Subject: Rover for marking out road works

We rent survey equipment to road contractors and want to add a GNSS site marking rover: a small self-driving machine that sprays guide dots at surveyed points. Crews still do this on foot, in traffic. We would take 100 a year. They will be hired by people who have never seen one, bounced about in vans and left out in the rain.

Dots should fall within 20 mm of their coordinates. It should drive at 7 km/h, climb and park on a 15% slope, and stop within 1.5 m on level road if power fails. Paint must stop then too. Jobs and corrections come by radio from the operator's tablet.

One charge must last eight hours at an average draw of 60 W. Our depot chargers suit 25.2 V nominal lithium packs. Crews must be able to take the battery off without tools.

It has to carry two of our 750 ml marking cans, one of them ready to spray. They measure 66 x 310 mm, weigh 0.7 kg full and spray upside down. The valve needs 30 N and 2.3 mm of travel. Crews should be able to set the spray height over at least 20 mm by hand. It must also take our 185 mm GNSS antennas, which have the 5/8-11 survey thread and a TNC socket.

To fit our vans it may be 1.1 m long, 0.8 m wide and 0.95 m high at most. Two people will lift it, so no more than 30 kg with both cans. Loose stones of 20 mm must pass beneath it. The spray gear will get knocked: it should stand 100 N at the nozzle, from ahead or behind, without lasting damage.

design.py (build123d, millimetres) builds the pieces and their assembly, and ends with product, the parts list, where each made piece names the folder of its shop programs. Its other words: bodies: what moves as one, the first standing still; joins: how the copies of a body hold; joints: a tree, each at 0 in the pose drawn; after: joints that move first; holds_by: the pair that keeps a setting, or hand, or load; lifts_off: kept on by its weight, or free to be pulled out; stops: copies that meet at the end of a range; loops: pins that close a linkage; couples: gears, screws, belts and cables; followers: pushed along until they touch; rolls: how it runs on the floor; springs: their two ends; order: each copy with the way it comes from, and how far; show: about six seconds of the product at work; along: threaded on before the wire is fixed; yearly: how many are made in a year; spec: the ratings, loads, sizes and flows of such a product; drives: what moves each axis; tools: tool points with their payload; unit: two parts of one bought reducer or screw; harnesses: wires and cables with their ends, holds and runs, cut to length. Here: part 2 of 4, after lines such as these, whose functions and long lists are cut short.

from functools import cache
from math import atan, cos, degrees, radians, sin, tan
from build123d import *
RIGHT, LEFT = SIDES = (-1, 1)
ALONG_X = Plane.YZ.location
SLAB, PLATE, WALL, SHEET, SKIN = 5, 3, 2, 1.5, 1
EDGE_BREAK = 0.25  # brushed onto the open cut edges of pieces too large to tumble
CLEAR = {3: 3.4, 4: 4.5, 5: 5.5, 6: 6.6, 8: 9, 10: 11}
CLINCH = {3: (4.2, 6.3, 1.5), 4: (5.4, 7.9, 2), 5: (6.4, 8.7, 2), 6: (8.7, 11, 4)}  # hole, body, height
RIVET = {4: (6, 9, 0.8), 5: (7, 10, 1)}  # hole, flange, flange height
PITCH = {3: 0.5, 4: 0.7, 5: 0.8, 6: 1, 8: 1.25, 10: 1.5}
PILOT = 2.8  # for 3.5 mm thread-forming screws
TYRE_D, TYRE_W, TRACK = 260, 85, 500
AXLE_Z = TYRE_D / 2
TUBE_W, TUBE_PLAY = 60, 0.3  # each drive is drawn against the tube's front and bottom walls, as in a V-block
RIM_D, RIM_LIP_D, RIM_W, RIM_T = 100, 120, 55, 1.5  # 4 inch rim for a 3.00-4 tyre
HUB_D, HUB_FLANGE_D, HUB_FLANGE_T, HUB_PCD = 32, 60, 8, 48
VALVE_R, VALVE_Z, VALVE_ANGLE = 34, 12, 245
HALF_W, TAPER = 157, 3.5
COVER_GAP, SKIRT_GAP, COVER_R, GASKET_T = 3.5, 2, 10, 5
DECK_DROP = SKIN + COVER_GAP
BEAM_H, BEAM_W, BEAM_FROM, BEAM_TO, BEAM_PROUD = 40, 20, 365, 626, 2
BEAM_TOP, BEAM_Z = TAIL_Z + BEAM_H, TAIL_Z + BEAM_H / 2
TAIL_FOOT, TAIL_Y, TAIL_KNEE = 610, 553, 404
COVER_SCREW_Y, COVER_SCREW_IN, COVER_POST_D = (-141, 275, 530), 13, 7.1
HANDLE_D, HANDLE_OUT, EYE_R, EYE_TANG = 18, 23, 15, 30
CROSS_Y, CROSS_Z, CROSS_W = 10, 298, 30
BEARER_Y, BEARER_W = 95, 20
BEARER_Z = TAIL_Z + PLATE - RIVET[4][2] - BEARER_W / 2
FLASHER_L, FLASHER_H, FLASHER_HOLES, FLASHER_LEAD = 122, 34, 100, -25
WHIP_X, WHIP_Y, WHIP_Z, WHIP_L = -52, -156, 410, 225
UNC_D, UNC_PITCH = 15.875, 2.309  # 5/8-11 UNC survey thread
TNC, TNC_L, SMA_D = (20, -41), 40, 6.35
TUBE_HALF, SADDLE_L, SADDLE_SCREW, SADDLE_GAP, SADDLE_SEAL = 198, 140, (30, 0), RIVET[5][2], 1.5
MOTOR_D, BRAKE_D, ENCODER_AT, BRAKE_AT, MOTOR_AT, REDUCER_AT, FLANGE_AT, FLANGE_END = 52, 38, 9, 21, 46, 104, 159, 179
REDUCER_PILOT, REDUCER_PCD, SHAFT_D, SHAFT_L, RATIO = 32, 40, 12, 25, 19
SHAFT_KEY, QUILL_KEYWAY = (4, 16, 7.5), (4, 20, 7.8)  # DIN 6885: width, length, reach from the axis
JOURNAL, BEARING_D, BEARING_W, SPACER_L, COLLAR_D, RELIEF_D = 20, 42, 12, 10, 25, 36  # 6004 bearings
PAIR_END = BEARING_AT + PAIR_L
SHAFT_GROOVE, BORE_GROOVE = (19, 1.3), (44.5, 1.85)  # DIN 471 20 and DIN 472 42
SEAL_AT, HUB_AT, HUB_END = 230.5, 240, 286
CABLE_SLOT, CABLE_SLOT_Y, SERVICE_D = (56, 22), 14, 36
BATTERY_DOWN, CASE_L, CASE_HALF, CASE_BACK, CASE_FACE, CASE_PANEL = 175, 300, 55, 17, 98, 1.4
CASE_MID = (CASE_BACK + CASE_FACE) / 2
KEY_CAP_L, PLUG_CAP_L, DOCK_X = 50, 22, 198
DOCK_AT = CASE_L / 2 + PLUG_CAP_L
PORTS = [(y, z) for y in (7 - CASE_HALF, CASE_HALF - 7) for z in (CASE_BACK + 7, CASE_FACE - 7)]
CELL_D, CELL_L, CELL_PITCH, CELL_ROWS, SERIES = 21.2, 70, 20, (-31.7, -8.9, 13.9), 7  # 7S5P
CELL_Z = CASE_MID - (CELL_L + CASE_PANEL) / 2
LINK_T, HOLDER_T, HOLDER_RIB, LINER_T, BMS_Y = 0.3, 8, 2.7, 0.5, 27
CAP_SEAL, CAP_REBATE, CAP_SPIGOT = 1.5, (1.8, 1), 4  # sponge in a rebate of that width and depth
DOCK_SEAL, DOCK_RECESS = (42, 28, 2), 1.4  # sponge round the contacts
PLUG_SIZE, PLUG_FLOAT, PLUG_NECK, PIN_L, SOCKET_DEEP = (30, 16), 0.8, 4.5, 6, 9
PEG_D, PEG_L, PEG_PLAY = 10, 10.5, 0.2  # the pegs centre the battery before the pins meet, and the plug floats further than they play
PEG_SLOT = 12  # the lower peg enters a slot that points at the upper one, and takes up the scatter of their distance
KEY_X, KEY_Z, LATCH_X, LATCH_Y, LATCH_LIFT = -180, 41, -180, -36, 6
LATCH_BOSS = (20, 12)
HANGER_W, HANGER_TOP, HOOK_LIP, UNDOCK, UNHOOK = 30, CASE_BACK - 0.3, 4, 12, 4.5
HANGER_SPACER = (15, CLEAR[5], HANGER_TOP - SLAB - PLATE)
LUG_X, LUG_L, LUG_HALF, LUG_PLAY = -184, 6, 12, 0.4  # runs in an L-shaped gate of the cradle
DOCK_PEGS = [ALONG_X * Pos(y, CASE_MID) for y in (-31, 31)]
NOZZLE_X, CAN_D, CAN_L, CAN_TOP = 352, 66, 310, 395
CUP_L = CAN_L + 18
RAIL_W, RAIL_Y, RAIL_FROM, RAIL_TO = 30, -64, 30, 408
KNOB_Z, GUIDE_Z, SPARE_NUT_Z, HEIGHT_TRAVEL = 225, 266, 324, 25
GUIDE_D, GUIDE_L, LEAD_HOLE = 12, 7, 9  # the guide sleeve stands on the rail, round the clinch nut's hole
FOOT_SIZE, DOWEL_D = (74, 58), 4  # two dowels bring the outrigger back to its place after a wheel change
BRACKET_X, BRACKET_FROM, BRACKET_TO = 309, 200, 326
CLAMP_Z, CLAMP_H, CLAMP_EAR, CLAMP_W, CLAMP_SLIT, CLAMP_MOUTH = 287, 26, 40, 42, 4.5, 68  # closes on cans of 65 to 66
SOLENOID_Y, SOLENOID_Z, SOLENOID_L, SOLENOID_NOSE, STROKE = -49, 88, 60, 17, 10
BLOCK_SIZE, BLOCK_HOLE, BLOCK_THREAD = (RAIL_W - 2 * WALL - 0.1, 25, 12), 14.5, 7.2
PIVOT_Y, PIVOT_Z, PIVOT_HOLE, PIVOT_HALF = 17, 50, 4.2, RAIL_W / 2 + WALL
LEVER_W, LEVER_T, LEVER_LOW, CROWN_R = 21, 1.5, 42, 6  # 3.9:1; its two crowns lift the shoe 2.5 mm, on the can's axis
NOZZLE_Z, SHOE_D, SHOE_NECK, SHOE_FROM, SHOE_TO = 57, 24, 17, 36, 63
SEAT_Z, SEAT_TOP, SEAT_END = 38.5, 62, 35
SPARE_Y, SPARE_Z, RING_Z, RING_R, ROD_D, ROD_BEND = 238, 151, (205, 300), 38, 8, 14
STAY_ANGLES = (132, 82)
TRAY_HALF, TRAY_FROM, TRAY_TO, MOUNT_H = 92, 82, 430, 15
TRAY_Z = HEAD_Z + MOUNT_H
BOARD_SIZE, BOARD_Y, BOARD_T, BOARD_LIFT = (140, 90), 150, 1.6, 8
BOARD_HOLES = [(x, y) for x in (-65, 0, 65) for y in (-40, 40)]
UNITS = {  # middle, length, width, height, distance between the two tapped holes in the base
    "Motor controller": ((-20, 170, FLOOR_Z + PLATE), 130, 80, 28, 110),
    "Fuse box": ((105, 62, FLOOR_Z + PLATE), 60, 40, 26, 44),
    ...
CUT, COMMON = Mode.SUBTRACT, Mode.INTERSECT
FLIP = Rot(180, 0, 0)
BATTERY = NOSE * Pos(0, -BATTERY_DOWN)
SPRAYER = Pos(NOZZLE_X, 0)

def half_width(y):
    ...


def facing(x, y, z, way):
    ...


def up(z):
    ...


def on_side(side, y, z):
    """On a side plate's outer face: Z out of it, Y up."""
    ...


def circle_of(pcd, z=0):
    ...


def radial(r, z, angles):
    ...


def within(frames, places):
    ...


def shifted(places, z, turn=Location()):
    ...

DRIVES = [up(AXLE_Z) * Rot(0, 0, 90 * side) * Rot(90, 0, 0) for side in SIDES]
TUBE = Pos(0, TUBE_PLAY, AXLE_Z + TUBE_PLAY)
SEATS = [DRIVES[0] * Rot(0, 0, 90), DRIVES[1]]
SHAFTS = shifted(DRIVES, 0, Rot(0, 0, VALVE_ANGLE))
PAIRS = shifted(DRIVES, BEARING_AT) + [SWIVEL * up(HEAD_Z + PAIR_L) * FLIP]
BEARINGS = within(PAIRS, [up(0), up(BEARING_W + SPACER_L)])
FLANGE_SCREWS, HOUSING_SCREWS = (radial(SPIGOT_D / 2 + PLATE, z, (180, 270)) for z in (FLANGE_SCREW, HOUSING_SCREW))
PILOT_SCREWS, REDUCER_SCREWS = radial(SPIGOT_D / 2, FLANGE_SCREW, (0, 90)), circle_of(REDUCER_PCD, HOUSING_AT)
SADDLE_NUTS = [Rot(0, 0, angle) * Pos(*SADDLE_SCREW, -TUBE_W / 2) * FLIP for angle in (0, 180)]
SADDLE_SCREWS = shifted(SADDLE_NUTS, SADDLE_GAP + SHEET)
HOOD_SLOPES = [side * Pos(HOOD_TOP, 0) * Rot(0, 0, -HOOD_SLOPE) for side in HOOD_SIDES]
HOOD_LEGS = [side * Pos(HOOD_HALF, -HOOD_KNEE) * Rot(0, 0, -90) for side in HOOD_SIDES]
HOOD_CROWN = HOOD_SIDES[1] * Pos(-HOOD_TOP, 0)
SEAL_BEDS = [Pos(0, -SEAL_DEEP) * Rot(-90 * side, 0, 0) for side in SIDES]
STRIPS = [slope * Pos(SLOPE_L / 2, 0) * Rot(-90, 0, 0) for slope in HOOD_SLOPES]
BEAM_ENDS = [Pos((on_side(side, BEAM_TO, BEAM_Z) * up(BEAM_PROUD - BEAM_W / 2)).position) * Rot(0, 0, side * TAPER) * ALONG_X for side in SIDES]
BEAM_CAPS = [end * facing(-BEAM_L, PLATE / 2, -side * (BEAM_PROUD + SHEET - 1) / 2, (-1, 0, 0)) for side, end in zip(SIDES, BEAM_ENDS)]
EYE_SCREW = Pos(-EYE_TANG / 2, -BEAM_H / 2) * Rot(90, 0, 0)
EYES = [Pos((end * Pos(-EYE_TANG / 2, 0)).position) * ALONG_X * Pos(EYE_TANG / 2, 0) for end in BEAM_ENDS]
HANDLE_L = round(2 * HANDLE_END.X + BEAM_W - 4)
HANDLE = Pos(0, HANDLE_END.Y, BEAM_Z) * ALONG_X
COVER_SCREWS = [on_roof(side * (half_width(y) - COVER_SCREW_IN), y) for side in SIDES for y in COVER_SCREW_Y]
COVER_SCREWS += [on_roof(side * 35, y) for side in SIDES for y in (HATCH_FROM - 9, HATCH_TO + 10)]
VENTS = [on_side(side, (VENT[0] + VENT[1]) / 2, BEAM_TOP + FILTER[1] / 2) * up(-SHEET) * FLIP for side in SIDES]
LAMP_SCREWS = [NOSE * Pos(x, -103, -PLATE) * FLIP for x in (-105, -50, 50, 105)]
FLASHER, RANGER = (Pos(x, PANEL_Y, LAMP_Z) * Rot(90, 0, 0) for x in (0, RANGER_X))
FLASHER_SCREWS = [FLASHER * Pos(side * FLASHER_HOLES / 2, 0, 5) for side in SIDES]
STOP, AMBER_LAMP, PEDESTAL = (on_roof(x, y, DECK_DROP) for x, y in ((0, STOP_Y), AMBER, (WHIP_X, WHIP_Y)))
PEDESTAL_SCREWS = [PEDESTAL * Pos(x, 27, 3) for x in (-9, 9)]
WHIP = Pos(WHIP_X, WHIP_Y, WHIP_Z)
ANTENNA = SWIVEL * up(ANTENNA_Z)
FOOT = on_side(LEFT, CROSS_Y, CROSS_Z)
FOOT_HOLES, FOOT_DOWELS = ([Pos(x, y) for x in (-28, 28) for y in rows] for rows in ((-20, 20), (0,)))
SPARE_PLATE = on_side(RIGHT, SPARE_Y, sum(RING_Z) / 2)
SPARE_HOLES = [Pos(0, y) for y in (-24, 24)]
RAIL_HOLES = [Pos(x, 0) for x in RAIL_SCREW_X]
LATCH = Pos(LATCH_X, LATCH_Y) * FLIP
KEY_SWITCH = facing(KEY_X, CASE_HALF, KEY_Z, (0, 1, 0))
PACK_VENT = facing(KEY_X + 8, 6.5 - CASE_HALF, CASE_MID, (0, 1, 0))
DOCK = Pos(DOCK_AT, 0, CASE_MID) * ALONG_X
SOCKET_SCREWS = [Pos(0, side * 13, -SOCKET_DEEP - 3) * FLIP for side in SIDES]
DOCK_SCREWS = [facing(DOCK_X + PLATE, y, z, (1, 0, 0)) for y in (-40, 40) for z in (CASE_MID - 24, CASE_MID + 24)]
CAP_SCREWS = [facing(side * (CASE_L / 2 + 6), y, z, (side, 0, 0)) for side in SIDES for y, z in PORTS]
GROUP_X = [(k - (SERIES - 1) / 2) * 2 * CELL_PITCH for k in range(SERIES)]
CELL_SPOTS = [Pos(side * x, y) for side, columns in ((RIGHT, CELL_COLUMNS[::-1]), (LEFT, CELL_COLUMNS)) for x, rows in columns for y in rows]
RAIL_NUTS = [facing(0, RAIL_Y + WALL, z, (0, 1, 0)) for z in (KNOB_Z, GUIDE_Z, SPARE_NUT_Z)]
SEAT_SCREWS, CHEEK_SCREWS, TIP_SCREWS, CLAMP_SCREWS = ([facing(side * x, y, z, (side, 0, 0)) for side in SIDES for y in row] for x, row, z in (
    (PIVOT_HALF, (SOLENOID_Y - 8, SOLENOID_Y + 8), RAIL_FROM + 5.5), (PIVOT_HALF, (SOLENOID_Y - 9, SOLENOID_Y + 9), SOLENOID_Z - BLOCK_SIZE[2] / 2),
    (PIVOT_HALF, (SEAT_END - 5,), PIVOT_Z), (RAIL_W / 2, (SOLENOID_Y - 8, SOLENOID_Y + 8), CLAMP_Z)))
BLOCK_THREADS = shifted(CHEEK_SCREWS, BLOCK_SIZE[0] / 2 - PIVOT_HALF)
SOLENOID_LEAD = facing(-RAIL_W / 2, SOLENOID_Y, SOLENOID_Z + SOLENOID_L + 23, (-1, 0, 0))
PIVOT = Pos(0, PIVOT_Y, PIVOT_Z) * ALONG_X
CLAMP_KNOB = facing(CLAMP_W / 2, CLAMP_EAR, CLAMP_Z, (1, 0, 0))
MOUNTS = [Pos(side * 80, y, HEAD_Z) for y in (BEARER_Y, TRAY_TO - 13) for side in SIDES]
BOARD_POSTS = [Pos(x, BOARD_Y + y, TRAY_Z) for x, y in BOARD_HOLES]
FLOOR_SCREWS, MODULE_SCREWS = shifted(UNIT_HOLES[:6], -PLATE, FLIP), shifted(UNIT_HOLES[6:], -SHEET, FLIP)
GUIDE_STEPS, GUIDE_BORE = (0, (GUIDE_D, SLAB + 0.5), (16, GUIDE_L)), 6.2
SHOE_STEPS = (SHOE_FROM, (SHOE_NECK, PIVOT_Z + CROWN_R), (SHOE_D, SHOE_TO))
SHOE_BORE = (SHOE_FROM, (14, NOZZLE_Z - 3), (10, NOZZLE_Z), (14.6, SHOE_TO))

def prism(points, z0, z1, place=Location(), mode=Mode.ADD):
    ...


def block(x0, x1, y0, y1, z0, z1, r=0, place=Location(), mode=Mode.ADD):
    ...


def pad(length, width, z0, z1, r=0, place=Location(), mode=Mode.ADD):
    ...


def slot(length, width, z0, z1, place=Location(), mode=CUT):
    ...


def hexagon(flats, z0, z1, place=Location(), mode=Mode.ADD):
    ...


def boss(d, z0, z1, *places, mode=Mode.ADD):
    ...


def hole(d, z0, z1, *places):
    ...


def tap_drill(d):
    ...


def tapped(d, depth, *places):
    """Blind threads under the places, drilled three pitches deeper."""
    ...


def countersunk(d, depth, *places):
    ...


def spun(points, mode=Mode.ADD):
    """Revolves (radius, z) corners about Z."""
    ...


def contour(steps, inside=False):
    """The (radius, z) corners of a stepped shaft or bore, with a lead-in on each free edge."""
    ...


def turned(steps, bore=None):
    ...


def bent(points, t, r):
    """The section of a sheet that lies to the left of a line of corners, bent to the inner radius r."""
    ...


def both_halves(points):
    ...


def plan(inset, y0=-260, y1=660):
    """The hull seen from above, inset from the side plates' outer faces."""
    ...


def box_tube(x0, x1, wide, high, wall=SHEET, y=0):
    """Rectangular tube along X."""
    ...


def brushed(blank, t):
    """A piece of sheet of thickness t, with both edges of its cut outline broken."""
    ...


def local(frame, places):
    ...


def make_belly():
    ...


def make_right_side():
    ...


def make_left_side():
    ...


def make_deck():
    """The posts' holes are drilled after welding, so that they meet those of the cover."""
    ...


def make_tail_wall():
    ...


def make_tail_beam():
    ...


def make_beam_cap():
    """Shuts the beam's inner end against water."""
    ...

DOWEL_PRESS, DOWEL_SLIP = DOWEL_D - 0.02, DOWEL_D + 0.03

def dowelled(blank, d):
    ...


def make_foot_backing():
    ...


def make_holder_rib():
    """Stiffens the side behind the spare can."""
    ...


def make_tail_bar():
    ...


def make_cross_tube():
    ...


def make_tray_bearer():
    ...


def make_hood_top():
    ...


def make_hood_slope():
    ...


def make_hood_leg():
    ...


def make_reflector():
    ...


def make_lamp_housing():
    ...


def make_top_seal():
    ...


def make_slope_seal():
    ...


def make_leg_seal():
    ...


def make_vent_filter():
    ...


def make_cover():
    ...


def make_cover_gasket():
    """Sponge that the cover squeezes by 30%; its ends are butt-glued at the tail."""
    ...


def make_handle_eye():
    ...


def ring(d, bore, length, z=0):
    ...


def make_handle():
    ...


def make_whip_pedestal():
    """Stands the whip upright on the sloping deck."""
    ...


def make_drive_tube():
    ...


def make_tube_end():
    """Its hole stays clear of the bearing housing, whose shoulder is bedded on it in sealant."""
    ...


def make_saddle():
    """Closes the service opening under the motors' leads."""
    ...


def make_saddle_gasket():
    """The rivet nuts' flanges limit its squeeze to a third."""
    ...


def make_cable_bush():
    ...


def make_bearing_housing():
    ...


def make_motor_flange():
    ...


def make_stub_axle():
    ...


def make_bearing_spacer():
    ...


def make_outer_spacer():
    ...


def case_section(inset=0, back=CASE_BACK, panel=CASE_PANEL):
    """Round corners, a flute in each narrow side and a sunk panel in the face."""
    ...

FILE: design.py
def case_profile():
    """The extrusion as it is sawn, with its screw ports and the hook that hangs on the rail."""
    ends, edge, under = (-CASE_L / 2, CASE_L / 2), HANGER_W / 2, HANGER_TOP - SLAB - 0.1
    with BuildPart() as profile:
        prism(case_section(), *ends, ALONG_X)
        prism(case_section(SHEET), *ends, ALONG_X, CUT)
        for y, z in PORTS:
            boss(9, *ends, ALONG_X * Pos(y + y / abs(y), z + (1 if z > CASE_MID else -1)))
            hole(tap_drill(4), *ends, ALONG_X * Pos(y, z))
        prism([(edge, CASE_BACK), (edge, under), (edge - HOOK_LIP + 1, under), (edge - HOOK_LIP, under - 1), (edge - HOOK_LIP, under - 2.5, 0.5),
               (edge + 2.5, under - 2.5, 2), (edge + 2.5, CASE_BACK)], *ends, ALONG_X)
    return profile.part


def make_battery_case():
    with BuildPart() as case:
        add(case_profile())
        hole(4, -18, 0, *CAP_SCREWS)
    return case.part


RAIL_ENDS = (1 - CASE_L / 2, DOCK_AT - 2)


def make_battery_rail():
    with BuildPart() as rail:
        block(*RAIL_ENDS, -HANGER_W / 2, HANGER_W / 2, HANGER_TOP - SLAB, HANGER_TOP)
        countersunk(5, SLAB, *shifted(RAIL_HOLES, HANGER_TOP))
    return rail.part


def make_rail_spacer():
    return ring(*HANGER_SPACER)


def cap_mouth(side):
    """A thick rim behind the gasket, and a spigot that enters the case between its screw ports."""
    rim, spigot, both = (sorted(side * (CASE_L / 2 + x) for x in span) for span in ((CAP_REBATE[1], CAP_SPIGOT), (-CAP_SPIGOT, 0), (-CAP_SPIGOT, CAP_SPIGOT)))
    prism(case_section(panel=0), *rim, ALONG_X)
    prism(case_section(CAP_REBATE[0]), *both, ALONG_X)
    prism(case_section(4), *both, ALONG_X, CUT)
    hole(15, *spigot, *[ALONG_X * Pos(port) for port in PORTS])


def cap_screw_wells(screws, length):
    """They bear on the case's ports, and so set the gasket's squeeze. The screws' heads are bedded in sealant."""
    boss(11, CAP_REBATE[1] - 6, length - 7, *screws)
    boss(9, -6, 0, *screws)
    hole(CLEAR[4], -6, 0, *screws)
    hole(8, 0, length, *screws)


def make_key_cap():
    mouth, end = -CASE_L / 2 - CAP_REBATE[1], -CASE_L / 2 - KEY_CAP_L
    with BuildPart() as cap:
        prism(case_section(panel=0), end, mouth, ALONG_X)
        fillet(cap.faces().sort_by(Axis.X)[0].edges(), 2)
        # Foot, with the latch's hole and the lug
        block(6 - CASE_HALF, LUG_HALF + 4, PLATE + LUG_PLAY, CASE_BACK + 4, end + 2, LUG_X + 18, 3, ALONG_X)
        block(LUG_X, LUG_X + LUG_L, -LUG_HALF, LUG_HALF, -1, CASE_BACK)
        chamfer(cap.edges().group_by(Axis.Z)[0], 1)
        hole(6.4, -11, 0, LATCH)
        prism(case_section(2.5, panel=0), end + 5, mouth, ALONG_X, CUT)
        cap_mouth(RIGHT)
        cap_screw_wells(CAP_SCREWS[:4], KEY_CAP_L)
        # Grip: a sunk field inside a raised bail with its two bosses
        block(-43, 26, 21, 89, end - 4, end, 8, ALONG_X)
        block(-35, 41, 29, 81, end - 4, end + 2.5, 6, ALONG_X, CUT)
        boss(13, end - 5, end + 3, ALONG_X * Pos(24, 26), ALONG_X * Pos(24, 84))
        hole(5, end - 5, end - 3.5, ALONG_X * Pos(24, 26), ALONG_X * Pos(24, 84))
        block(-26, -4, 34, 72, end + 1.5, end + 3, 3, ALONG_X)
        boss(21, -5, 0, KEY_SWITCH)
        hole(21, -9, -5, KEY_SWITCH)
        hole(16.3, -5, 0, KEY_SWITCH)
        hole(4, -3, 0, PACK_VENT)
    return cap.part


def make_plug_cap():
    mouth = CASE_L / 2 + CAP_REBATE[1]
    with BuildPart() as cap:
        prism(case_section(panel=0), mouth, DOCK_AT, ALONG_X)
        prism(case_section(2.5, panel=0), mouth, DOCK_AT - 3, ALONG_X, CUT)
        cap_mouth(LEFT)
        cap_screw_wells(CAP_SCREWS[4:], PLUG_CAP_L)
        boss(PEG_D + 6, DOCK_AT - PEG_L - 3, DOCK_AT, *DOCK_PEGS)
        slot(PEG_SLOT, PEG_D + 2 * PEG_PLAY, DOCK_AT - PEG_L - 1, DOCK_AT, DOCK_PEGS[0])
        hole(PEG_D + 2 * PEG_PLAY, DOCK_AT - PEG_L - 1, DOCK_AT, DOCK_PEGS[1])
        pad(35, 36, -SOCKET_DEEP, 0, 8, DOCK)
        pad(*[size + 0.3 for size in PLUG_SIZE], -SOCKET_DEEP, 0, place=DOCK, mode=CUT)
        hole(PILOT, -10.3, 0, *within([DOCK], SOCKET_SCREWS))
    return cap.part


def make_cap_gasket():
    """Closed-cell sponge, squeezed by a third."""
    with BuildPart() as gasket:
        prism(case_section(), -CAP_SEAL / 2, CAP_SEAL / 2)
        prism(case_section(CAP_REBATE[0]), -CAP_SEAL, CAP_SEAL, mode=CUT)
    return gasket.part


def make_dock_gasket():
    """Closed-cell sponge, squeezed by 30%. It centres the plug, and keeps the battery against its latch."""
    length, width, thick = DOCK_SEAL
    with BuildPart() as gasket:
        pad(length, width, -thick / 2, thick / 2, 4)
        pad(*PLUG_SIZE, -thick, thick, mode=CUT)
    return gasket.part


def make_dock_block():
    with BuildPart() as dock:
        prism(case_section(panel=0), DOCK_AT, DOCK_X, ALONG_X)
        prism(case_section(2.5, panel=0), DOCK_AT + 3, DOCK_X, ALONG_X, CUT)
        pad(44, 30, 0, DOCK_X - DOCK_AT, place=DOCK)
        boss(10, DOCK_AT - DOCK_X - 1, -PLATE, *DOCK_SCREWS)
        hole(PILOT, -16, 0, *DOCK_SCREWS)
        boss(PEG_D, DOCK_AT - PEG_L, DOCK_AT, *DOCK_PEGS)
        chamfer(dock.edges().group_by(Axis.X)[0], 2)
        pad(2 * CASE_HALF - 10, PEG_D + 2, 0, 7, place=DOCK)
        pad(*DOCK_SEAL[:2], 0, DOCK_RECESS, 4, DOCK, CUT)
        pad(*[size + 2 * PLUG_FLOAT for size in PLUG_SIZE], 0, PLUG_NECK, place=DOCK, mode=CUT)
        pad(*[size + 6 + 2 * PLUG_FLOAT for size in PLUG_SIZE], PLUG_NECK - 0.2, DOCK_X - DOCK_AT, place=DOCK, mode=CUT)
        block(DOCK_AT + 7, DOCK_X, -60, 0, CASE_MID - 6 - PLUG_FLOAT, CASE_MID + 6 + PLUG_FLOAT, mode=CUT)
    return dock.part


def cradle_blank():
    start, half, back = LUG_X - UNDOCK - 7, CASE_HALF - 1, DOCK_X + PLATE
    with BuildPart() as cradle:
        prism(bent([(start, 0), (back, 0), (back, CASE_FACE + 2)], PLATE, 4), -half, half, Plane.XZ.location)
        block(start - 20, 150, 22, 80, 0, PLATE, 10, mode=CUT)
        block(LATCH_X + 16, 150, -80, -22, 0, PLATE, 10, mode=CUT)
        fillet(cradle.edges().filter_by(Axis.X).group_by(Axis.Z)[-1], 8)
        fillet(cradle.edges().filter_by(Axis.Z).group_by(Axis.X)[0], 6)
        hole(CLEAR[5], 0, PLATE, *RAIL_HOLES)
        hole(4, -PLATE, 0, *DOCK_SCREWS)
        block(LUG_X - UNDOCK, LUG_X + LUG_L + 1, -LUG_HALF - 1, LUG_HALF + LUG_PLAY, 0, PLATE, mode=CUT)
        block(LUG_X - UNDOCK, LUG_X - UNDOCK + LUG_L + 1, 0, LUG_HALF + UNHOOK + 1, 0, PLATE, mode=CUT)
        hole(CLEAR[10], -PLATE, 0, LATCH)
    return cradle.part


def make_battery_cradle():
    return brushed(cradle_blank(), PLATE)


def make_latch_boss():
    return ring(LATCH_BOSS[0], 10, LATCH_BOSS[1])


def make_cell_holder():
    """Its ribs stand between and beyond the links, and keep them off the case."""
    with BuildPart() as holder:
        pad(CASE_L - 1, 87.6, 0, HOLDER_T, 3)
        hole(CELL_D + 0.3, 0, HOLDER_T, *CELL_SPOTS)
        block(-139, 139, BMS_Y, 40, 0, HOLDER_T, mode=CUT)
        for x in [GROUP_X[0] - 2 * CELL_PITCH, *GROUP_X[::2]]:
            block(x + CELL_PITCH - 2, x + CELL_PITCH + 2, -26, BMS_Y - 1, -HOLDER_RIB, 0)
    return holder.part


def cell_link(groups):
    """Joins the ends of one or two groups of cells; its tab is soldered to the management board."""
    half = groups * CELL_PITCH - 4
    with BuildPart() as link:
        prism(both_halves([(half, CELL_ROWS[0] - 7, 3), (half, CELL_ROWS[-1] + 7, 3), (12 / groups, CELL_ROWS[-1] + 7), (12 / groups, BMS_Y + 4, 1)]), 0, LINK_T)
    return link.part


def make_cell_link():
    return cell_link(2)


def make_end_link():
    return cell_link(1)


def make_cell_liner():
    """Insulates all links of one face from the case."""
    with BuildPart() as liner:
        pad(CASE_L - 12, 84, -LINER_T, 0, 3)
    return liner.part


# ---------------------------------------------------------------- sprayer and spare can holder

def foot_blank():
    with BuildPart() as foot:
        pad(*FOOT_SIZE, 0, SLAB, 6)
        hole(CLEAR[5], 0, SLAB, *FOOT_HOLES)
    return foot.part


def make_sprayer_foot():
    return dowelled(foot_blank(), DOWEL_SLIP)


ARM_FROM = half_width(CROSS_Y) + SLAB / cos(radians(TAPER))


def make_sprayer_arm():
    with BuildPart() as arm:
        box_tube(ARM_FROM - 5, BRACKET_X, CROSS_W, CROSS_W)
        prism(plan(-SLAB), -CROSS_W, CROSS_W, Pos(0, -CROSS_Y), CUT)
    return arm.part


def make_sprayer_bracket():
    front, edge, rear = RAIL_Y - SLAB, NOZZLE_X + RAIL_W / 2 + 1, CROSS_Y + 21
    with BuildPart() as bracket:
        prism(bent([(BRACKET_X, rear), (BRACKET_X, front), (edge, front)], SLAB, 8), BRACKET_FROM, BRACKET_TO)
        prism([(BRACKET_X + 14, BRACKET_TO), (edge, BRACKET_TO - 30), (edge, BRACKET_TO)], -RAIL_Y, -front, Plane.XZ.location, CUT)
        prism([(front + 25, BRACKET_FROM), (rear, BRACKET_FROM), (rear, CROSS_Z - 24)], BRACKET_X, BRACKET_X + SLAB, ALONG_X, CUT)
        for z, width, ends in ((KNOB_Z, CLEAR[6], 7.6), (GUIDE_Z, GUIDE_D + 0.5, GUIDE_D + 0.1)):
            slot(HEIGHT_TRAVEL + ends, width, 0, SLAB, facing(NOZZLE_X, RAIL_Y, z + HEIGHT_TRAVEL / 2, (0, -1, 0)) * Rot(0, 0, 90))
    return bracket.part


def make_sprayer_rail():
    with BuildPart() as rail:
        block(-RAIL_W / 2, RAIL_W / 2, RAIL_Y, RAIL_Y + RAIL_W, RAIL_FROM, RAIL_TO)
        block(WALL - RAIL_W / 2, RAIL_W / 2 - WALL, RAIL_Y + WALL, 0, RAIL_FROM, RAIL_TO, mode=CUT)
        chamfer(rail.faces().filter_by(Axis.Z).edges(), EDGE_BREAK)
        hole(CLINCH[6][0], -WALL, 0, *RAIL_NUTS)
        hole(4, -WALL, 0, *shifted(SEAT_SCREWS, -WALL), *CLAMP_SCREWS)
        hole(CLEAR[4], -WALL, 0, *shifted(CHEEK_SCREWS, -WALL))
        hole(LEAD_HOLE, -WALL, 0, SOLENOID_LEAD)
    return rail.part


TANG_W, TANG_Y, RAIL_MOUTH = RAIL_W - 2 * WALL - 0.5, RAIL_Y + WALL + 0.2, RAIL_Y + RAIL_W + 0.2
SEAT_SOLE = [(RAIL_MOUTH, RAIL_FROM), (-20, SEAT_Z), (SEAT_END, SEAT_Z, 3), (SEAT_END, SEAT_TOP, 3), (-19, SEAT_TOP)]


def make_can_seat():
    """Centres the can's valve cup and guides the shoe. With the rail it shuts lever and plunger off from the paint mist."""
    cup, floor = CAN_TOP - CUP_L, LEVER_LOW - 1
    with BuildPart() as seat:
        prism([*SEAT_SOLE, (-27, cup + 11), (RAIL_MOUTH, cup + 11)], -RAIL_W / 2, RAIL_W / 2, ALONG_X)
        block(-RAIL_W / 2, RAIL_W / 2, RAIL_MOUTH, 24, SEAT_TOP, cup + 9)
        boss(46, SEAT_TOP + 0.5, cup + 9)
        block(-TANG_W / 2, TANG_W / 2, TANG_Y, RAIL_MOUTH, RAIL_FROM, floor)
        block(-TANG_W / 2, TANG_W / 2, SOLENOID_Y + BLOCK_SIZE[1] / 2 + 0.3, RAIL_MOUTH, cup - 2, cup + 11)
        prism([(RAIL_MOUTH, floor), (PIVOT_Y + 8, floor), (PIVOT_Y + 8, SEAT_TOP - 2), (-15, SEAT_TOP - 2), (RAIL_MOUTH, cup - 3)], -LEVER_W / 2 - 0.4, LEVER_W / 2 + 0.4, ALONG_X, CUT)
        spun([(0, cup - 2), (16.8, cup - 2), (16.8, cup + 2.5), (25, cup + 6), (35, cup + 16), (35, 100), (0, 100)], CUT)
        hole(SHOE_D + 0.5, PIVOT_Z + CROWN_R - 1, cup)
        hole(SHOE_NECK + 0.6, SEAT_Z, floor)
        hole(PIVOT_HOLE + 0.4, -PIVOT_HALF, PIVOT_HALF, PIVOT)
        hole(PILOT, -PIVOT_HALF, 0, *SEAT_SCREWS, *TIP_SCREWS)
    return seat.part


def make_valve_cheek():
    """Carries the lever's pivot and the seat from the rail."""
    with BuildPart() as cheek:
        prism([(RAIL_Y, RAIL_FROM, 2), *SEAT_SOLE, (-32, SOLENOID_Z, 3), (RAIL_Y, SOLENOID_Z, 2)], 0, WALL)
        for d, places in ((4, SEAT_SCREWS[:2] + TIP_SCREWS[:1]), (CLEAR[4], CHEEK_SCREWS[:2]), (PIVOT_HOLE, [PIVOT])):
            hole(d, 0, WALL, *[Pos(place.position.Y, place.position.Z) for place in places])
    return cheek.part


def make_solenoid_block():
    """Leads the coil's heat into the rail."""
    length, width, high = BLOCK_SIZE
    with BuildPart() as mount:
        pad(length, width, SOLENOID_Z - high, SOLENOID_Z, place=Pos(0, SOLENOID_Y))
        hole(BLOCK_HOLE, SOLENOID_Z - high, SOLENOID_Z, Pos(0, SOLENOID_Y))
        tapped(4, BLOCK_THREAD, *BLOCK_THREADS)
    return mount.part


def shoe_inside():
    r, flare = SHOE_BORE[-1][0] / 2, 3.5
    return contour(SHOE_BORE, True)[:-2] + [(r, SHOE_TO - flare), (r + flare, SHOE_TO)]


def make_nozzle_shoe():
    """Lifts the nozzle squarely, and leads the jet out under the seat. With the can out, it lifts out for cleaning."""
    with BuildPart() as shoe:
        spun(contour(SHOE_STEPS) + shoe_inside()[::-1])
    return shoe.part


def make_can_clamp():
    """A slit collar that holds the can down against the valve's force; its wall thickens into the ears."""
    z0, z1 = CLAMP_Z - CLAMP_H / 2, CLAMP_Z + CLAMP_H / 2
    with BuildPart() as clamp:
        boss(CAN_D + 8.5, z0, z1, Pos(0, 2))
        block(-RAIL_W, RAIL_W, RAIL_Y, RAIL_MOUTH, z0, z1, mode=CUT)
        block(-TANG_W / 2, TANG_W / 2, TANG_Y, 0, z0, z1)
        block(-CLAMP_W / 2, CLAMP_W / 2, RAIL_MOUTH, CLAMP_EAR + 8, z0, z1, 2)
        spun([(0, z0), (CAN_D / 2 + 0.05, z0), (CAN_D / 2 + 0.05, z1 - 5), (CLAMP_MOUTH / 2, z1), (0, z1)], CUT)
        block(-CLAMP_SLIT / 2, CLAMP_SLIT / 2, 0, 60, z0, z1, mode=CUT)
        hole(CLEAR[5], -CLAMP_W, 0, CLAMP_KNOB)
        hexagon(8.4, -CLAMP_W, 3 - CLAMP_W, CLAMP_KNOB, CUT)
        hole(PILOT, -RAIL_W / 2, 0, *CLAMP_SCREWS)
    return clamp.part


def lever_blank():
    """A channel whose flanges run on as two forks, round the plunger and round the shoe."""
    half, top, under, tail, tip = LEVER_W / 2, PIVOT_Z + 4, PIVOT_Z - 4.5, SOLENOID_Y - 7, PIVOT_Y + 6
    web = (SOLENOID_Y + 11, -SHOE_D / 2 - 1)
    with BuildPart() as side:
        prism([(tail, under, 3), (web[0], under), (web[0], LEVER_LOW), (web[1], LEVER_LOW), (web[1], under), (tip, under, 3), (tip, top, 3), (tail, top, 3)], -half, half, ALONG_X)
        boss(2 * CROWN_R, -half, half, up(PIVOT_Z) * ALONG_X)
        pad(LEVER_W, 2 * CROWN_R, LEVER_LOW, under, mode=CUT)
    with BuildPart() as lever:
        prism(bent([(-half, SEAT_TOP), (-half, LEVER_LOW), (half, LEVER_LOW), (half, SEAT_TOP)], LEVER_T, LEVER_T), -tip, -tail, Plane.XZ.location)
        add(side.part, mode=COMMON)
        slot(6, 3.3, -half, half, Pos(0, SOLENOID_Y, PIVOT_Z) * ALONG_X)
    return lever.part


def make_spray_lever():
    with BuildPart() as lever:
        add(lever_blank())
        hole(PIVOT_HOLE, -LEVER_W, LEVER_W, PIVOT)
    return lever.part


SPRING_D, SPRING_WIRE, SPRING_FREE, SPRING_COILS = 11.8, 0.7, 22, 6
SPRING_L = SOLENOID_Z - SOLENOID_NOSE - PIVOT_Z - 2


def make_return_spring():
    return ring(SPRING_D, SPRING_D - 2 * SPRING_WIRE, SPRING_L)


def make_guide_sleeve():
    with BuildPart() as sleeve:
        turned(GUIDE_STEPS)
        hole(GUIDE_BORE, 0, GUIDE_L)
    return sleeve.part


def make_holder_plate():
    with BuildPart() as plate:
        pad(26, RING_Z[1] - RING_Z[0] + 24, 0, PLATE, 5)
        hole(CLEAR[5], 0, PLATE, *SPARE_HOLES)
    return plate.part


RING_SWEEP = 358


def make_holder_ring():
    with BuildPart() as hoop:
        with BuildSketch(Plane.XZ), Locations((RING_R, 0)):
            Circle(ROD_D / 2)
        revolve(axis=Axis.Z, revolution_arc=RING_SWEEP)
    return hoop.part


def stay_corners():
    """The stay touches each ring from outside, then turns in under the can."""
    def around(r, angle, z):
        return Vector(r * cos(radians(angle)), r * sin(radians(angle)), z)
    reach, (upper, lower), floor = RING_R + ROD_D, STAY_ANGLES, SPARE_Z - ROD_D / 2
    high, low = around(reach, upper, RING_Z[1]), around(reach, lower, RING_Z[0])
    knee = around(reach / cos(radians(upper - lower) / 2), (upper + lower) / 2, 268)
    return [high + (high - knee).normalized() * 18, knee, knee + (low - knee) * (knee.Z - floor) / (knee.Z - low.Z), around(46, 318, floor), around(38, 195, floor)]


def make_holder_stay():
    corners = stay_corners()
    with BuildPart() as stay:
        with BuildLine():
            FilletPolyline(*corners, radius=ROD_BEND)
        with BuildSketch(Plane(corners[0], z_dir=corners[1] - corners[0])):
            Circle(ROD_D / 2)
        sweep()
    return stay.part


# ---------------------------------------------------------------- electronics

def make_tray():
    with BuildPart() as tray:
        block(-TRAY_HALF, TRAY_HALF, TRAY_FROM, TRAY_TO, 0, SHEET, 8)
        block(-55, 55, BOARD_Y - 28, BOARD_Y + 28, 0, SHEET, 8, mode=CUT)
        for x, y, length, width in ((25, 265, 56, 44), (0, 375, 50, 40), (14, 322, 48, 26)):
            pad(length, width, 0, SHEET, 8, Pos(x, y), CUT)
        hole(CLEAR[4], -20, 20, *local(up(TRAY_Z), MOUNTS + MODULE_SCREWS))
        hole(CLINCH[3][0], 0, SHEET, *local(up(TRAY_Z), BOARD_POSTS))
    return tray.part


def make_control_board():
    with BuildPart() as board:
        pad(*BOARD_SIZE, 0, BOARD_T)
        hole(3.2, 0, BOARD_T, *[Pos(at) for at in BOARD_HOLES])
    return board.part


# ---------------------------------------------------------------- bought parts

def lathe_form(*profiles):
    with BuildPart() as piece:
        for points in profiles:
            spun(points)
    return piece.part


def stack(z, *steps, bore=0):
    """Cylinders one on another: each diameter with the z where it ends."""
    points = [(bore / 2, z)]
    for d, end in steps:
        points += [(d / 2, points[-1][1]), (d / 2, end)]
    return lathe_form(points + [(bore / 2, end)])


def screw(d, length, head, socket):
    top = head[-1][1]
    with BuildPart() as piece:
        spun([(0, -length), (0.4 * d, -length), (d / 2, 0.1 * d - length), *head, (0, top)])
        hexagon(socket, top - 0.4 * d, top, mode=CUT)
    return piece.part


@cache
def fastener(name):
    """A standard screw by its name."""
    kind, size = name.split()
    d, length = map(float, size.lstrip("M").split("x"))
    if kind == "TAPPING":
        with BuildPart() as piece:
            spun([(0, -length), (0.1 * d, -length), (d / 2, 0.8 * d - length), (d / 2, 0), (0.94 * d, 0), (0.94 * d, 0.8 * d, 0.4 * d), (0, 0.8 * d)])
            for angle in (0, 90):
                pad(d, 0.8, 0.4 * d, d, place=Rot(0, 0, angle), mode=CUT)
        return piece.part
    small_key = {3: 2, 4: 2.5, 5: 3, 6: 4, 8: 5, 10: 6}[d]
    if kind == "ISO7380":
        r = {3: 5.7, 4: 7.6, 5: 9.5, 6: 10.5, 8: 14, 10: 17.5}[d] / 2
        return screw(d, length, [(d / 2, 0), (r, 0), (r, 0.08 * d), (0.8 * r, 0.4 * d, 0.6 * d), (0.4 * d, 0.55 * d)], small_key)
    if kind == "ISO4762":
        r, key = {4: (3.5, 3), 5: (4.25, 4)}[d]
        return screw(d, length, [(d / 2, 0), (r, 0), (r, 0.9 * d), (r - 0.1 * d, d)], key)
    return screw(d, length, [(d / 2, -0.62 * d), (1.12 * d, 0)], small_key)


def dowel(d, length):
    """ISO 2338."""
    r, lead = d / 2, d / 10
    return lathe_form([(0, 0), (r - lead, 0), (r, lead), (r, length - lead), (r - lead, length), (0, length)])


def nut(d, flats, high):
    with BuildPart() as piece:
        hexagon(flats, 0, high)
        hole(d, 0, high)
    return piece.part


def clinch_nut(d):
    shank, body, high = CLINCH[d]
    return stack(-0.9, (shank, 0), (body, high), bore=d)


def rivet_nut(d):
    shank, flange, high = RIVET[d]
    return stack(high - 10, (shank, 0), (flange, high), bore=d)


def lock_nut():
    with BuildPart() as piece:
        add(nut(4, 7, 3.2))
        add(ring(6.6, 4, 1.8, 3.2))
    return piece.part


def circlip(d, bore, thick, lug_r):
    with BuildPart() as clip:
        add(ring(d, bore, thick))
        lugs = [Rot(0, 0, side * 14) * Pos(lug_r, 0) for side in SIDES]
        boss(4.6, 0, thick, *lugs)
        hole(2, 0, thick, *lugs)
        block(0, d, -0.5, 0.5, 0, thick, mode=CUT)
    return clip.part


def parallel_key(key):
    with BuildPart() as piece:
        slot(key[1], key[0], 0, key[0], mode=Mode.ADD)
    return piece.part


def grommet(seat, bore, panel=SKIN):
    return stack(-panel - 2, (seat + 2, -panel), (seat, 0), (seat + 4, 2), bore=bore)


TYRE_ROOM = [(RIM_D / 2, 21), (62, 22), (74, 37, 20), (124, 37, 32)]


def across(points):
    return points + [(p[0], -p[1], *p[2:]) for p in points[::-1]]

def make_tyre():
    """Ribbed tread; the grooves follow the crown and the shoulders."""
    r, half, shoulder = TYRE_D / 2, TYRE_W / 2, 37
    with BuildPart() as tyre:
        spun(across([(RIM_D / 2, RIM_W / 2), (RIM_LIP_D / 2 + 0.5, RIM_W / 2), (73, half, 26), (r, half, shoulder)]))
        spun(across(TYRE_ROOM), CUT)
        with BuildSketch(Plane.XZ):
            for angle, deep in ((-2, 2.5), (11, 2.5), (24, 2.5), (37, 2.5), (51, 1.5), (66, 0.6), (84, 0.6)):
                with Locations(*[Pos(r - shoulder, side * (half - shoulder)) * Rot(0, 0, side * angle) * Pos(shoulder, 0) for side in SIDES]):
                    Rectangle(2 * deep, 2)
        revolve(axis=Axis.Z, mode=CUT)
    return tyre.part


def make_inner_tube():
    with BuildPart() as tube:
        spun(across(TYRE_ROOM))
        spun(across([(RIM_D / 2 + 1.2, 19.8), (62.6, 20.8), (74.6, 35.8, 19), (122.8, 35.8, 31)]), CUT)
        boss(7, VALVE_R, RIM_D / 2 + 0.6, *radial(0, VALVE_Z + 2, [0]))
        boss(8, VALVE_Z - 2, 30, Pos(VALVE_R, 0))
        boss(9.5, 30, 42, Pos(VALVE_R, 0))
    return tube.part


def make_rim():
    with BuildPart() as rim:
        spun(bent([(HUB_D / 2, 0), (RIM_D / 2, 0), (RIM_D / 2, RIM_W / 2), (RIM_LIP_D / 2 - 3, RIM_W / 2), (RIM_LIP_D / 2 + 0.5, RIM_W / 2 + 3)], RIM_T, 3))
        hole(CLEAR[5], 0, RIM_T, *circle_of(HUB_PCD))
        mirror(about=Plane.XY)
        hole(10, 40, 55, *radial(0, VALVE_Z + 2, [0]))
    return rim.part


def make_reducer_housing():
    with BuildPart() as housing:
        turned((REDUCER_AT, (MOTOR_D, FLANGE_AT), (REDUCER_PILOT - 0.03, FLANGE_AT + 2.5)), (REDUCER_AT, (44, FLANGE_AT - 16), (15.05, FLANGE_AT + 2.5)))
        hole(5, -10, 0, *circle_of(REDUCER_PCD, FLANGE_AT))
    return housing.part


def make_reducer_carrier():
    end, (wide, long, reach) = FLANGE_AT + SHAFT_L, SHAFT_KEY
    with BuildPart() as carrier:
        turned((REDUCER_AT + 14, (40, REDUCER_AT + 19), (12, REDUCER_AT + 32), (40, FLANGE_AT - 16.1), (15, FLANGE_AT + 3), (SHAFT_D - 0.03, end)))
        planets = [Rot(0, 0, angle) * Pos(13.5, 0) for angle in (0, 120, 240)]
        boss(16.6, REDUCER_AT + 3, REDUCER_AT + 14, *planets)
        boss(16.6, REDUCER_AT + 20, REDUCER_AT + 32, *planets)
        block(0, reach, -wide / 2, wide / 2, end - 2 - long, end - 2)
    return carrier.part


def make_motor_housing():
    with BuildPart() as housing:
        turned((MOTOR_AT, (MOTOR_D, REDUCER_AT)), (MOTOR_AT, (8.05, MOTOR_AT + 6), (48, REDUCER_AT - 6), (8.05, REDUCER_AT)))
    return housing.part


def make_motor_stator():
    with BuildPart() as stator:
        add(ring(48, 26, 40, MOTOR_AT + 9))
        for angle in range(0, 360, 40):
            block(12, 21, -0.8, 0.8, MOTOR_AT, REDUCER_AT, place=Rot(0, 0, angle), mode=CUT)
    return stator.part


def make_brake_body():
    with BuildPart() as body:
        turned((BRAKE_AT, (BRAKE_D, MOTOR_AT)), (BRAKE_AT, (9, MOTOR_AT - 6), (32, MOTOR_AT - 2), (12, MOTOR_AT)))
    return body.part


def make_antenna_base():
    with BuildPart() as base:
        spun([(0, 0), (62, 0), (63, 4), (71, 5, 6), (76, 29), (0, 29)])
        hole(UNC_D, 0, 22)
        boss(20, -2, 0, Pos(TNC))
        boss(11, -10, 0, Pos(TNC))
        for angle in range(38, 360, 90):
            block(66, 80, -1.2, 1.2, 0, 20, place=Rot(0, 0, angle), mode=CUT)
    return base.part


def make_flasher_body():
    with BuildPart() as body:
        slot(FLASHER_L, FLASHER_H, 0, 8, mode=Mode.ADD)
        fillet(body.edges().group_by(Axis.Z)[-1], 3)
        pad(74, 22, 3, 8, 4, mode=CUT)
        hole(4, -5, 0, *local(FLASHER, FLASHER_SCREWS))
        hole(11, 0, 4, *local(FLASHER, FLASHER_SCREWS))
    return body.part


def make_flasher_lens():
    with BuildPart() as lens:
        pad(74, 22, 3, 9, 4)
        with Locations(up(9)), GridLocations(17, 0, 4, 1):
            Cone(7.5, 4, 2.5, align=(Align.CENTER, Align.CENTER, Align.MIN))
    return lens.part


def make_key_switch():
    with BuildPart() as switch:
        add(stack(-28, (16, 0), (19, 3)))
        pad(2, 7, 3, 12)
        block(-10, 10, 10, 30, -1, 1, 7, ALONG_X)
        hole(5, -1, 1, up(24) * ALONG_X)
    return switch.part


def make_management_board():
    with BuildPart() as board:
        block(-138, 138, BMS_Y, BMS_Y + 1.6, CELL_Z, CELL_Z + CELL_L)
        block(-60, 60, BMS_Y + 1.6, BMS_Y + 6, CELL_Z + 12, CELL_Z + CELL_L - 12)
    return board.part


def make_battery_socket():
    with BuildPart() as socket:
        pad(*PLUG_SIZE, -14, 0)
        pad(34, 35, -SOCKET_DEEP - 3, -SOCKET_DEEP, 8)
        hole(4, -10, 0, Pos(-8, 0), Pos(8, 0))
        hole(4, -3, 0, *SOCKET_SCREWS)
    return socket.part


def make_dock_plug():
    with BuildPart() as plug:
        pad(*PLUG_SIZE, 0, PLUG_NECK)
        pad(*[size + 6 for size in PLUG_SIZE], PLUG_NECK, DOCK_X - DOCK_AT)
        boss(4, -PIN_L, 0, Pos(-8, 0), Pos(8, 0))
        block(-CASE_HALF - 6, 0, -6, 6, 7.2, DOCK_X - DOCK_AT)
    return plug.part


def make_can():
    r = CAN_D / 2
    return lathe_form([(0, 9), (16, 7), (r - 3, 0), (r, 0), (r, 3), (r - 0.8, 4), (r, 7), (r, CAN_L - 7), (r - 1.2, CAN_L - 4), (r - 0.5, CAN_L), (r - 3, CAN_L),
                       (25, CAN_L + 10, 14), (15, CAN_L + 14), (16.5, CAN_L + 15), (16.5, CUP_L), (2, CUP_L), (2, CUP_L - 9.5), (0, CUP_L - 9.5)])


def star_knob(d, stud, length):
    """DIN 6336."""
    high = round(0.65 * d)
    with BuildPart() as knob:
        boss(d, high / 2, high)
        fillet(knob.edges().filter_by(GeomType.CIRCLE), 2)
        hole(0.3 * d, 0, high, *[Rot(0, 0, k * 360 / 7) * Pos(0.56 * d, 0) for k in range(7)])
        boss(2 * stud, 0, high / 2)
        boss(stud, -length, 0)
    return knob.part


def cased_unit(name):
    """A cased module with two M4 holes in its base; its sockets face up."""
    _, length, width, high, holes = UNITS[name]
    with BuildPart() as unit:
        pad(length, width, 0, high, 3)
        chamfer(unit.edges().group_by(Axis.Z)[-1], 1)
        hole(4, 0, 8, Pos(-holes / 2, 0), Pos(holes / 2, 0))
        if name in ("Motor controller", "Computer"):
            for y in range(-12, 13, 6):
                pad(length, 3, high - 6, high, place=Pos(0, y), mode=CUT)
        if name == "Fuse box":
            for x in (-13, 13):
                pad(19, 5, high, high + 7, place=Pos(x, 0))
    return unit.part


def make_pivot_pin():
    return stack(-PIVOT_HALF - 3, (3.97, -PIVOT_HALF - 0.7), (3.2, -PIVOT_HALF - 0.06), (3.97, PIVOT_HALF), (6, PIVOT_HALF + 1))


def make_pivot_clip():
    with BuildPart() as clip:
        add(ring(7, 3.2, 0.6))
        prism(both_halves([(1.35, 0), (1.35, -1), (2.3, -4)]), 0, 0.6, mode=CUT)
    return clip.part


def make_ranger():
    return lathe_form([(0, -16), (11, -16), (11, 0), (16, 0), (16, 4, 1.5), (13, 4), (12.5, 14, 1), (9, 14), (7, 7), (0, 7)])


def make_stop_body():
    return lathe_form([(0, -26), (7.5, -26), (7.5, -10), (8, -10), (8, 0), (11, 0), (11, 7), (5.05, 7), (5.05, -4), (0, -4)])


def make_stop_head():
    return lathe_form([(0, 0), (5, 0), (5, 11), (12.5, 11), (12.5, 26, 2), (0, 26.5)])


def make_amber_lamp():
    return lathe_form([(0, -14), (6, -14), (6, 0), (9, 0), (9, 3), (7, 3), (7, 11, 6), (0, 11)])


def make_whip():
    return lathe_form([(0, 10), (SMA_D / 2, 10), (SMA_D / 2, 3), (5, 3), (5, 7), (7.5, 9), (7.5, 20), (6, 23), (7.5, 27), (7.5, 68), (5, 73), (4, 100), (2.2, 102),
                       (2.2, WHIP_L - 16), (3.8, WHIP_L - 14), (3.8, WHIP_L, 2), (0, WHIP_L)])


def make_motor_rotor():
    return stack(ENCODER_AT + 5, (8, MOTOR_AT + 6.1), (12, MOTOR_AT + 9), (25, MOTOR_AT + 49), (12, REDUCER_AT - 6.1), (8, REDUCER_AT + 3), (10, REDUCER_AT + 13.5))


def make_encoder():
    return lathe_form([(0, ENCODER_AT), (14, ENCODER_AT, 1), (14, BRAKE_AT), (4.5, BRAKE_AT), (4.5, ENCODER_AT + 4), (0, ENCODER_AT + 4)])


def make_shaft_seal():
    r0, r1 = COLLAR_D / 2, BEARING_D / 2
    return lathe_form([(r1, 0), (r1, 7), (r0 + 1, 7), (r0, 2.5), (r0, 1.5), (r0 + 2.5, 1), (r0 + 2.5, 5), (r1 - 2, 5), (r1 - 2, 0)])


def make_antenna_bumper():
    return lathe_form([(70, 29), (93, 29, 1), (93, 32, 1), (87, 34), (87, 42, 6), (80, 47), (80, 33), (70, 33)])


def make_antenna_dome():
    with BuildPart() as dome:
        with BuildSketch(Plane.XZ):
            with BuildLine():
                Polyline((0, 63), (0, 33), (80, 33), (80, 47))
                TangentArc((0, 63), (80, 47), tangent=(1, 0))
            make_face()
        revolve(axis=Axis.Z)
    return dome.part


def make_tnc_plug():
    return lathe_form([(5.5, 0), (7, 0), (7, 14), (6, 15), (6, 20), (4, 21), (4, 32), (3, TNC_L), (0, TNC_L), (0, 8), (5.5, 8)])


def make_sprayer_plug():
    return lathe_form([(6, 0), (7.5, 0), (7.5, 26), (4, 40), (0, 40), (0, 9), (6, 9)])


def make_solenoid_body():
    return lathe_form([(5.05, -SOLENOID_NOSE), (7, -SOLENOID_NOSE), (7, 0), (12.5, 0), (12.5, SOLENOID_L, 1), (0, SOLENOID_L), (0, 28 + STROKE), (6.1, 28 + STROKE), (6.1, 20), (5.05, 20)])


def make_solenoid_plunger():
    eye = PIVOT_Z - SOLENOID_Z
    with BuildPart() as plunger:
        add(stack(eye - 4, (10, 20), (12, 28)))
        hole(2.98, -6, 6, up(eye) * ALONG_X)
    return plunger.part


def make_nozzle():
    face = CAN_TOP - NOZZLE_Z
    return stack(CUP_L - 6, (3.9, face - 6), (14, face), (7, face + 4), bore=1)


def make_tie_mount():
    with BuildPart() as mount:
        pad(19, 19, 0, 1.5, 2)
        pad(8, 9, 1.5, 5)
        pad(8, 5, 1.5, 3.5, mode=CUT)
    return mount.part


def make_tray_mount():
    return lathe_form([(0, -10), (2, -10), (2, 0), (7.5, 0), (7.5, MOUNT_H), (2, MOUNT_H), (2, MOUNT_H - 5), (0, MOUNT_H - 5)])


def at(places, piece):
    return [place * piece for place in places]


def copies(piece, *numbers):
    """The names of a piece's copies: all up to a count, or from one number to another."""
    first, last = (1, *numbers)[-2:] if numbers else (1, 1)
    return [f"{piece}-{k}" for k in range(first, last + 1)]


def ones(*pieces, k=1):
    return [f"{piece}-{k}" for piece in pieces]


def point(place, x=0, y=0, z=0):
    return [round(v, 3) for v in (place * Pos(x, y, z)).position]


def out_of(place, sign=1):
    return [round(sign * v, 6) for v in Plane(place).z_dir]


def put(names, way=None, travel=40):
    step = {"put": [names] if isinstance(names, str) else names}
    return step if way is None else {**step, "from": out_of(way) if isinstance(way, Location) else way, "travel": travel}


def put_each(piece, places, travel=25, first=1, sign=1):
    return [put(f"{piece}-{k}", out_of(place, sign), travel) for k, place in enumerate(places, first)]


def joined(names, other, how):
    return [[name, other, how] for name in ([names] if isinstance(names, str) else names)]


def thread(d, z0, z1, place=Location(), male=False, pitch=None):
    return {"male": male, "d": d, "pitch": pitch or PITCH[d], "from": point(place, z=z0), "to": point(place, z=z1)}


def made(material, finish, *names, **more):
    return {name: {"folder": name.lower().replace(" ", "_"), "material": material, "finish": finish, **more} for name in names}


def bought(name, material, finish, grams, **more):
    return {"bought": name, "material": material, "finish": finish, "grams": grams, **more}


# Machine screws go in with medium threadlocker.
SCREWS = {
    "Cover screw": "ISO7380 M5x6", "Eye screw": "ISO7380 M5x12", "Lamp screw": "TAPPING 3.5x13", "Flasher screw": "TAPPING 3.5x13",
    "Pedestal screw": "ISO7380 M3x8", "Housing screw": "ISO7380 M6x12", "Flange screw": "ISO7380 M6x18", "Reducer screw": "ISO10642 M5x16",
    "Pilot screw": "ISO10642 M4x12", "Saddle screw": "ISO4762 M5x10", "Rim screw": "ISO7380 M5x10", "Hub screw": "ISO10642 M8x20",
    "Head screw": "ISO7380 M6x12", "Stem screw": "ISO7380 M10x20", "Axle screw": "ISO7380 M8x20", "Rail screw": "ISO10642 M5x25",
    "Dock screw": "TAPPING 3.5x13", "Cap screw": "ISO4762 M4x16", "Foot screw": "ISO7380 M5x14", "Holder screw": "ISO7380 M5x12",
    "Sprayer screw": "TAPPING 3.5x13", "Guide screw": "ISO7380 M6x14", "Mount screw": "ISO7380 M4x6", "Unit screw": "ISO7380 M4x8",
    "Board screw": "ISO7380 M3x8", "Socket screw": "TAPPING 3.5x9.5", "Cheek screw": "ISO7380 M4x10"}
BLACK_SCREWS = ("Housing screw", "Flange screw", "Sprayer screw", "Guide screw", "Cheek screw")
WALL_NUTS = (shifted(within([BATTERY], RAIL_HOLES), -PLATE, FLIP) + shifted(within([FOOT], FOOT_HOLES), -SHEET - SLAB, FLIP)
             + shifted(within([SPARE_PLATE], SPARE_HOLES), -SHEET - SLAB, FLIP))
PEDESTAL_NUTS = shifted(PEDESTAL_SCREWS, -3 - SHEET, FLIP)
RIM_SCREWS = shifted(circle_of(HUB_PCD), -RIM_T, FLIP)
KNOB, GUIDE = (SPRAYER * facing(0, RAIL_Y, z, (0, -1, 0)) for z in (KNOB_Z, GUIDE_Z))
SOLENOID = SPRAYER * Pos(0, SOLENOID_Y, SOLENOID_Z)
CONTACTS = BATTERY * DOCK
TNC_PLUG = ANTENNA * Pos(*TNC, -2) * FLIP

if __name__ == "__main__":
    screws = {name: fastener(size) for name, size in SCREWS.items()}
    assembly = Compound(children=[
        Location() * make_belly(),  # Belly-1
        on_side(RIGHT, 0, 0) * make_right_side(),  # Right side-1
        on_side(LEFT, 0, 0) * make_left_side(),  # Left side-1
        Location() * make_deck(),  # Deck-1
        Location() * make_tail_wall(),  # Tail wall-1
        *at(BEAM_ENDS, make_tail_beam()),  # Tail beam
        *at(BEAM_CAPS, make_beam_cap()),  # Beam cap
        FOOT * up(-SHEET - SLAB) * make_foot_backing(),  # Foot backing-1
        SPARE_PLATE * up(-SHEET - SLAB) * make_holder_rib(),  # Holder rib-1
        Pos(0, TAIL_FOOT - BEAM_W / 2, BEAM_Z) * make_tail_bar(),  # Tail bar-1
        Pos(0, CROSS_Y, CROSS_Z) * make_cross_tube(),  # Cross tube-1
        Pos(0, BEARER_Y, BEARER_Z) * make_tray_bearer(),  # Tray bearer-1
        HOOD_CROWN * make_hood_top(),  # Hood top-1
        *at(HOOD_SLOPES, make_hood_slope()),  # Hood slope
        *at(HOOD_LEGS, make_hood_leg()),  # Hood leg
        *at(STRIPS, make_reflector()),  # Reflector
        *at(WALL_NUTS, clinch_nut(5)),  # Wall nut
        *at(shifted(COVER_SCREWS, -DECK_DROP - SHEET), ring(COVER_POST_D, 5, COVER_GAP + SHEET)),  # Cover post
        Location() * make_cover_gasket(),  # Cover gasket-1
        Location() * make_cover(),  # Cover-1
        *at(COVER_SCREWS, screws["Cover screw"]),  # Cover screw
        *at(EYES, make_handle_eye()),  # Handle eye
        *at(within(BEAM_ENDS, [EYE_SCREW]), screws["Eye screw"]),  # Eye screw
        HANDLE * make_handle(),  # Handle-1
        *at(shifted([HANDLE * FLIP, HANDLE], HANDLE_L / 2), stack(-11, (HANDLE_D - 2 * SHEET + 0.08, 0), (HANDLE_D, 1))),  # Handle plug
        Location() * make_lamp_housing(),  # Lamp housing-1
        HOOD_CROWN * SEAL_BEDS[1] * make_top_seal(),  # Top seal-1
        *at([tube * bed for tube, bed in zip(HOOD_SLOPES, SEAL_BEDS)], make_slope_seal()),  # Slope seal
        *at([tube * bed for tube, bed in zip(HOOD_LEGS, SEAL_BEDS)], make_leg_seal()),  # Leg seal
        *at(VENTS, make_vent_filter()),  # Vent filter
        *at(LAMP_SCREWS, screws["Lamp screw"]),  # Lamp screw
        FLASHER * make_flasher_body(),  # Flasher body-1
        FLASHER * make_flasher_lens(),  # Flasher lens-1
        *at(FLASHER_SCREWS, screws["Flasher screw"]),  # Flasher screw
        RANGER * make_ranger(),  # Ranger-1
        RANGER * up(-2.5) * FLIP * ring(28, 22, 4),  # Ranger nut-1
        STOP * make_stop_body(),  # Stop body-1
        STOP * make_stop_head(),  # Stop head-1
        STOP * up(-SHEET) * FLIP * ring(20, 16, 4),  # Stop nut-1
        AMBER_LAMP * make_amber_lamp(),  # Amber lamp-1
        AMBER_LAMP * up(-SHEET) * FLIP * nut(12, 15, 3),  # Amber lamp nut-1
        WHIP * make_whip_pedestal(),  # Whip pedestal-1
        *at(PEDESTAL_NUTS, clinch_nut(3)),  # Pedestal nut
        *at(PEDESTAL_SCREWS, screws["Pedestal screw"]),  # Pedestal screw
        WHIP * stack(-14, (5, -6), (9, -3), (SMA_D, 9)),  # Whip socket-1
        WHIP * nut(SMA_D, 9, 3),  # Whip socket nut-1
        WHIP * make_whip(),  # Whip-1
        TUBE * make_drive_tube(),  # Drive tube-1
        *at(within([TUBE * up(-AXLE_Z)], shifted(DRIVES, TUBE_HALF)), make_tube_end()),  # Tube end
        *at(within([TUBE], SADDLE_NUTS), rivet_nut(5)),  # Saddle nut
        TUBE * up(-(TUBE_W + SADDLE_SEAL) / 2) * make_saddle_gasket(),  # Saddle gasket-1
        TUBE * make_saddle(),  # Saddle-1
        *at(within([TUBE], SADDLE_SCREWS), screws["Saddle screw"]),  # Saddle screw
        TUBE * Pos(0, CABLE_SLOT_Y, TUBE_W / 2 + PLATE) * make_cable_bush(),  # Cable bush-1
        *at(DRIVES, make_motor_housing()),  # Motor housing
        *at(DRIVES, make_motor_stator()),  # Motor stator
        *at(DRIVES, make_motor_rotor()),  # Motor rotor
        *at(DRIVES, make_brake_body()),  # Brake body
        *at(DRIVES, ring(30, 8, 3.8, MOTOR_AT - 5.9)),  # Brake disc
        *at(DRIVES, make_encoder()),  # Encoder
        *at(DRIVES, make_reducer_housing()),  # Reducer housing
        *at(SHAFTS, make_reducer_carrier()),  # Reducer carrier
        *at(SEATS, make_motor_flange()),  # Motor flange
        *at(within(DRIVES, REDUCER_SCREWS), screws["Reducer screw"]),  # Reducer screw
        *at(within(SEATS, FLANGE_SCREWS), screws["Flange screw"]),  # Flange screw
        *at(within(SEATS, PILOT_SCREWS), screws["Pilot screw"]),  # Pilot screw
        *at(SEATS, make_bearing_housing()),  # Bearing housing
        *at(within(SEATS, HOUSING_SCREWS), screws["Housing screw"]),  # Housing screw
        *at(SHAFTS, make_stub_axle()),  # Stub axle
        *at(BEARINGS, ring(27, JOURNAL, BEARING_W)),  # Bearing inner
        *at(BEARINGS, ring(BEARING_D, 27.6, BEARING_W)),  # Bearing outer
        *at(shifted(PAIRS, BEARING_W), make_bearing_spacer()),  # Bearing spacer
        *at(shifted(PAIRS, BEARING_W), make_outer_spacer()),  # Outer spacer
        *at(shifted(PAIRS, -1.2), circlip(25, SHAFT_GROOVE[0], 1.2, 12.4)),  # Shaft circlip
        *at(shifted(DRIVES, PAIR_END), circlip(BORE_GROOVE[0], 37, 1.75, 18)),  # Bore circlip
        *at(shifted(DRIVES, SEAL_AT), make_shaft_seal()),  # Shaft seal
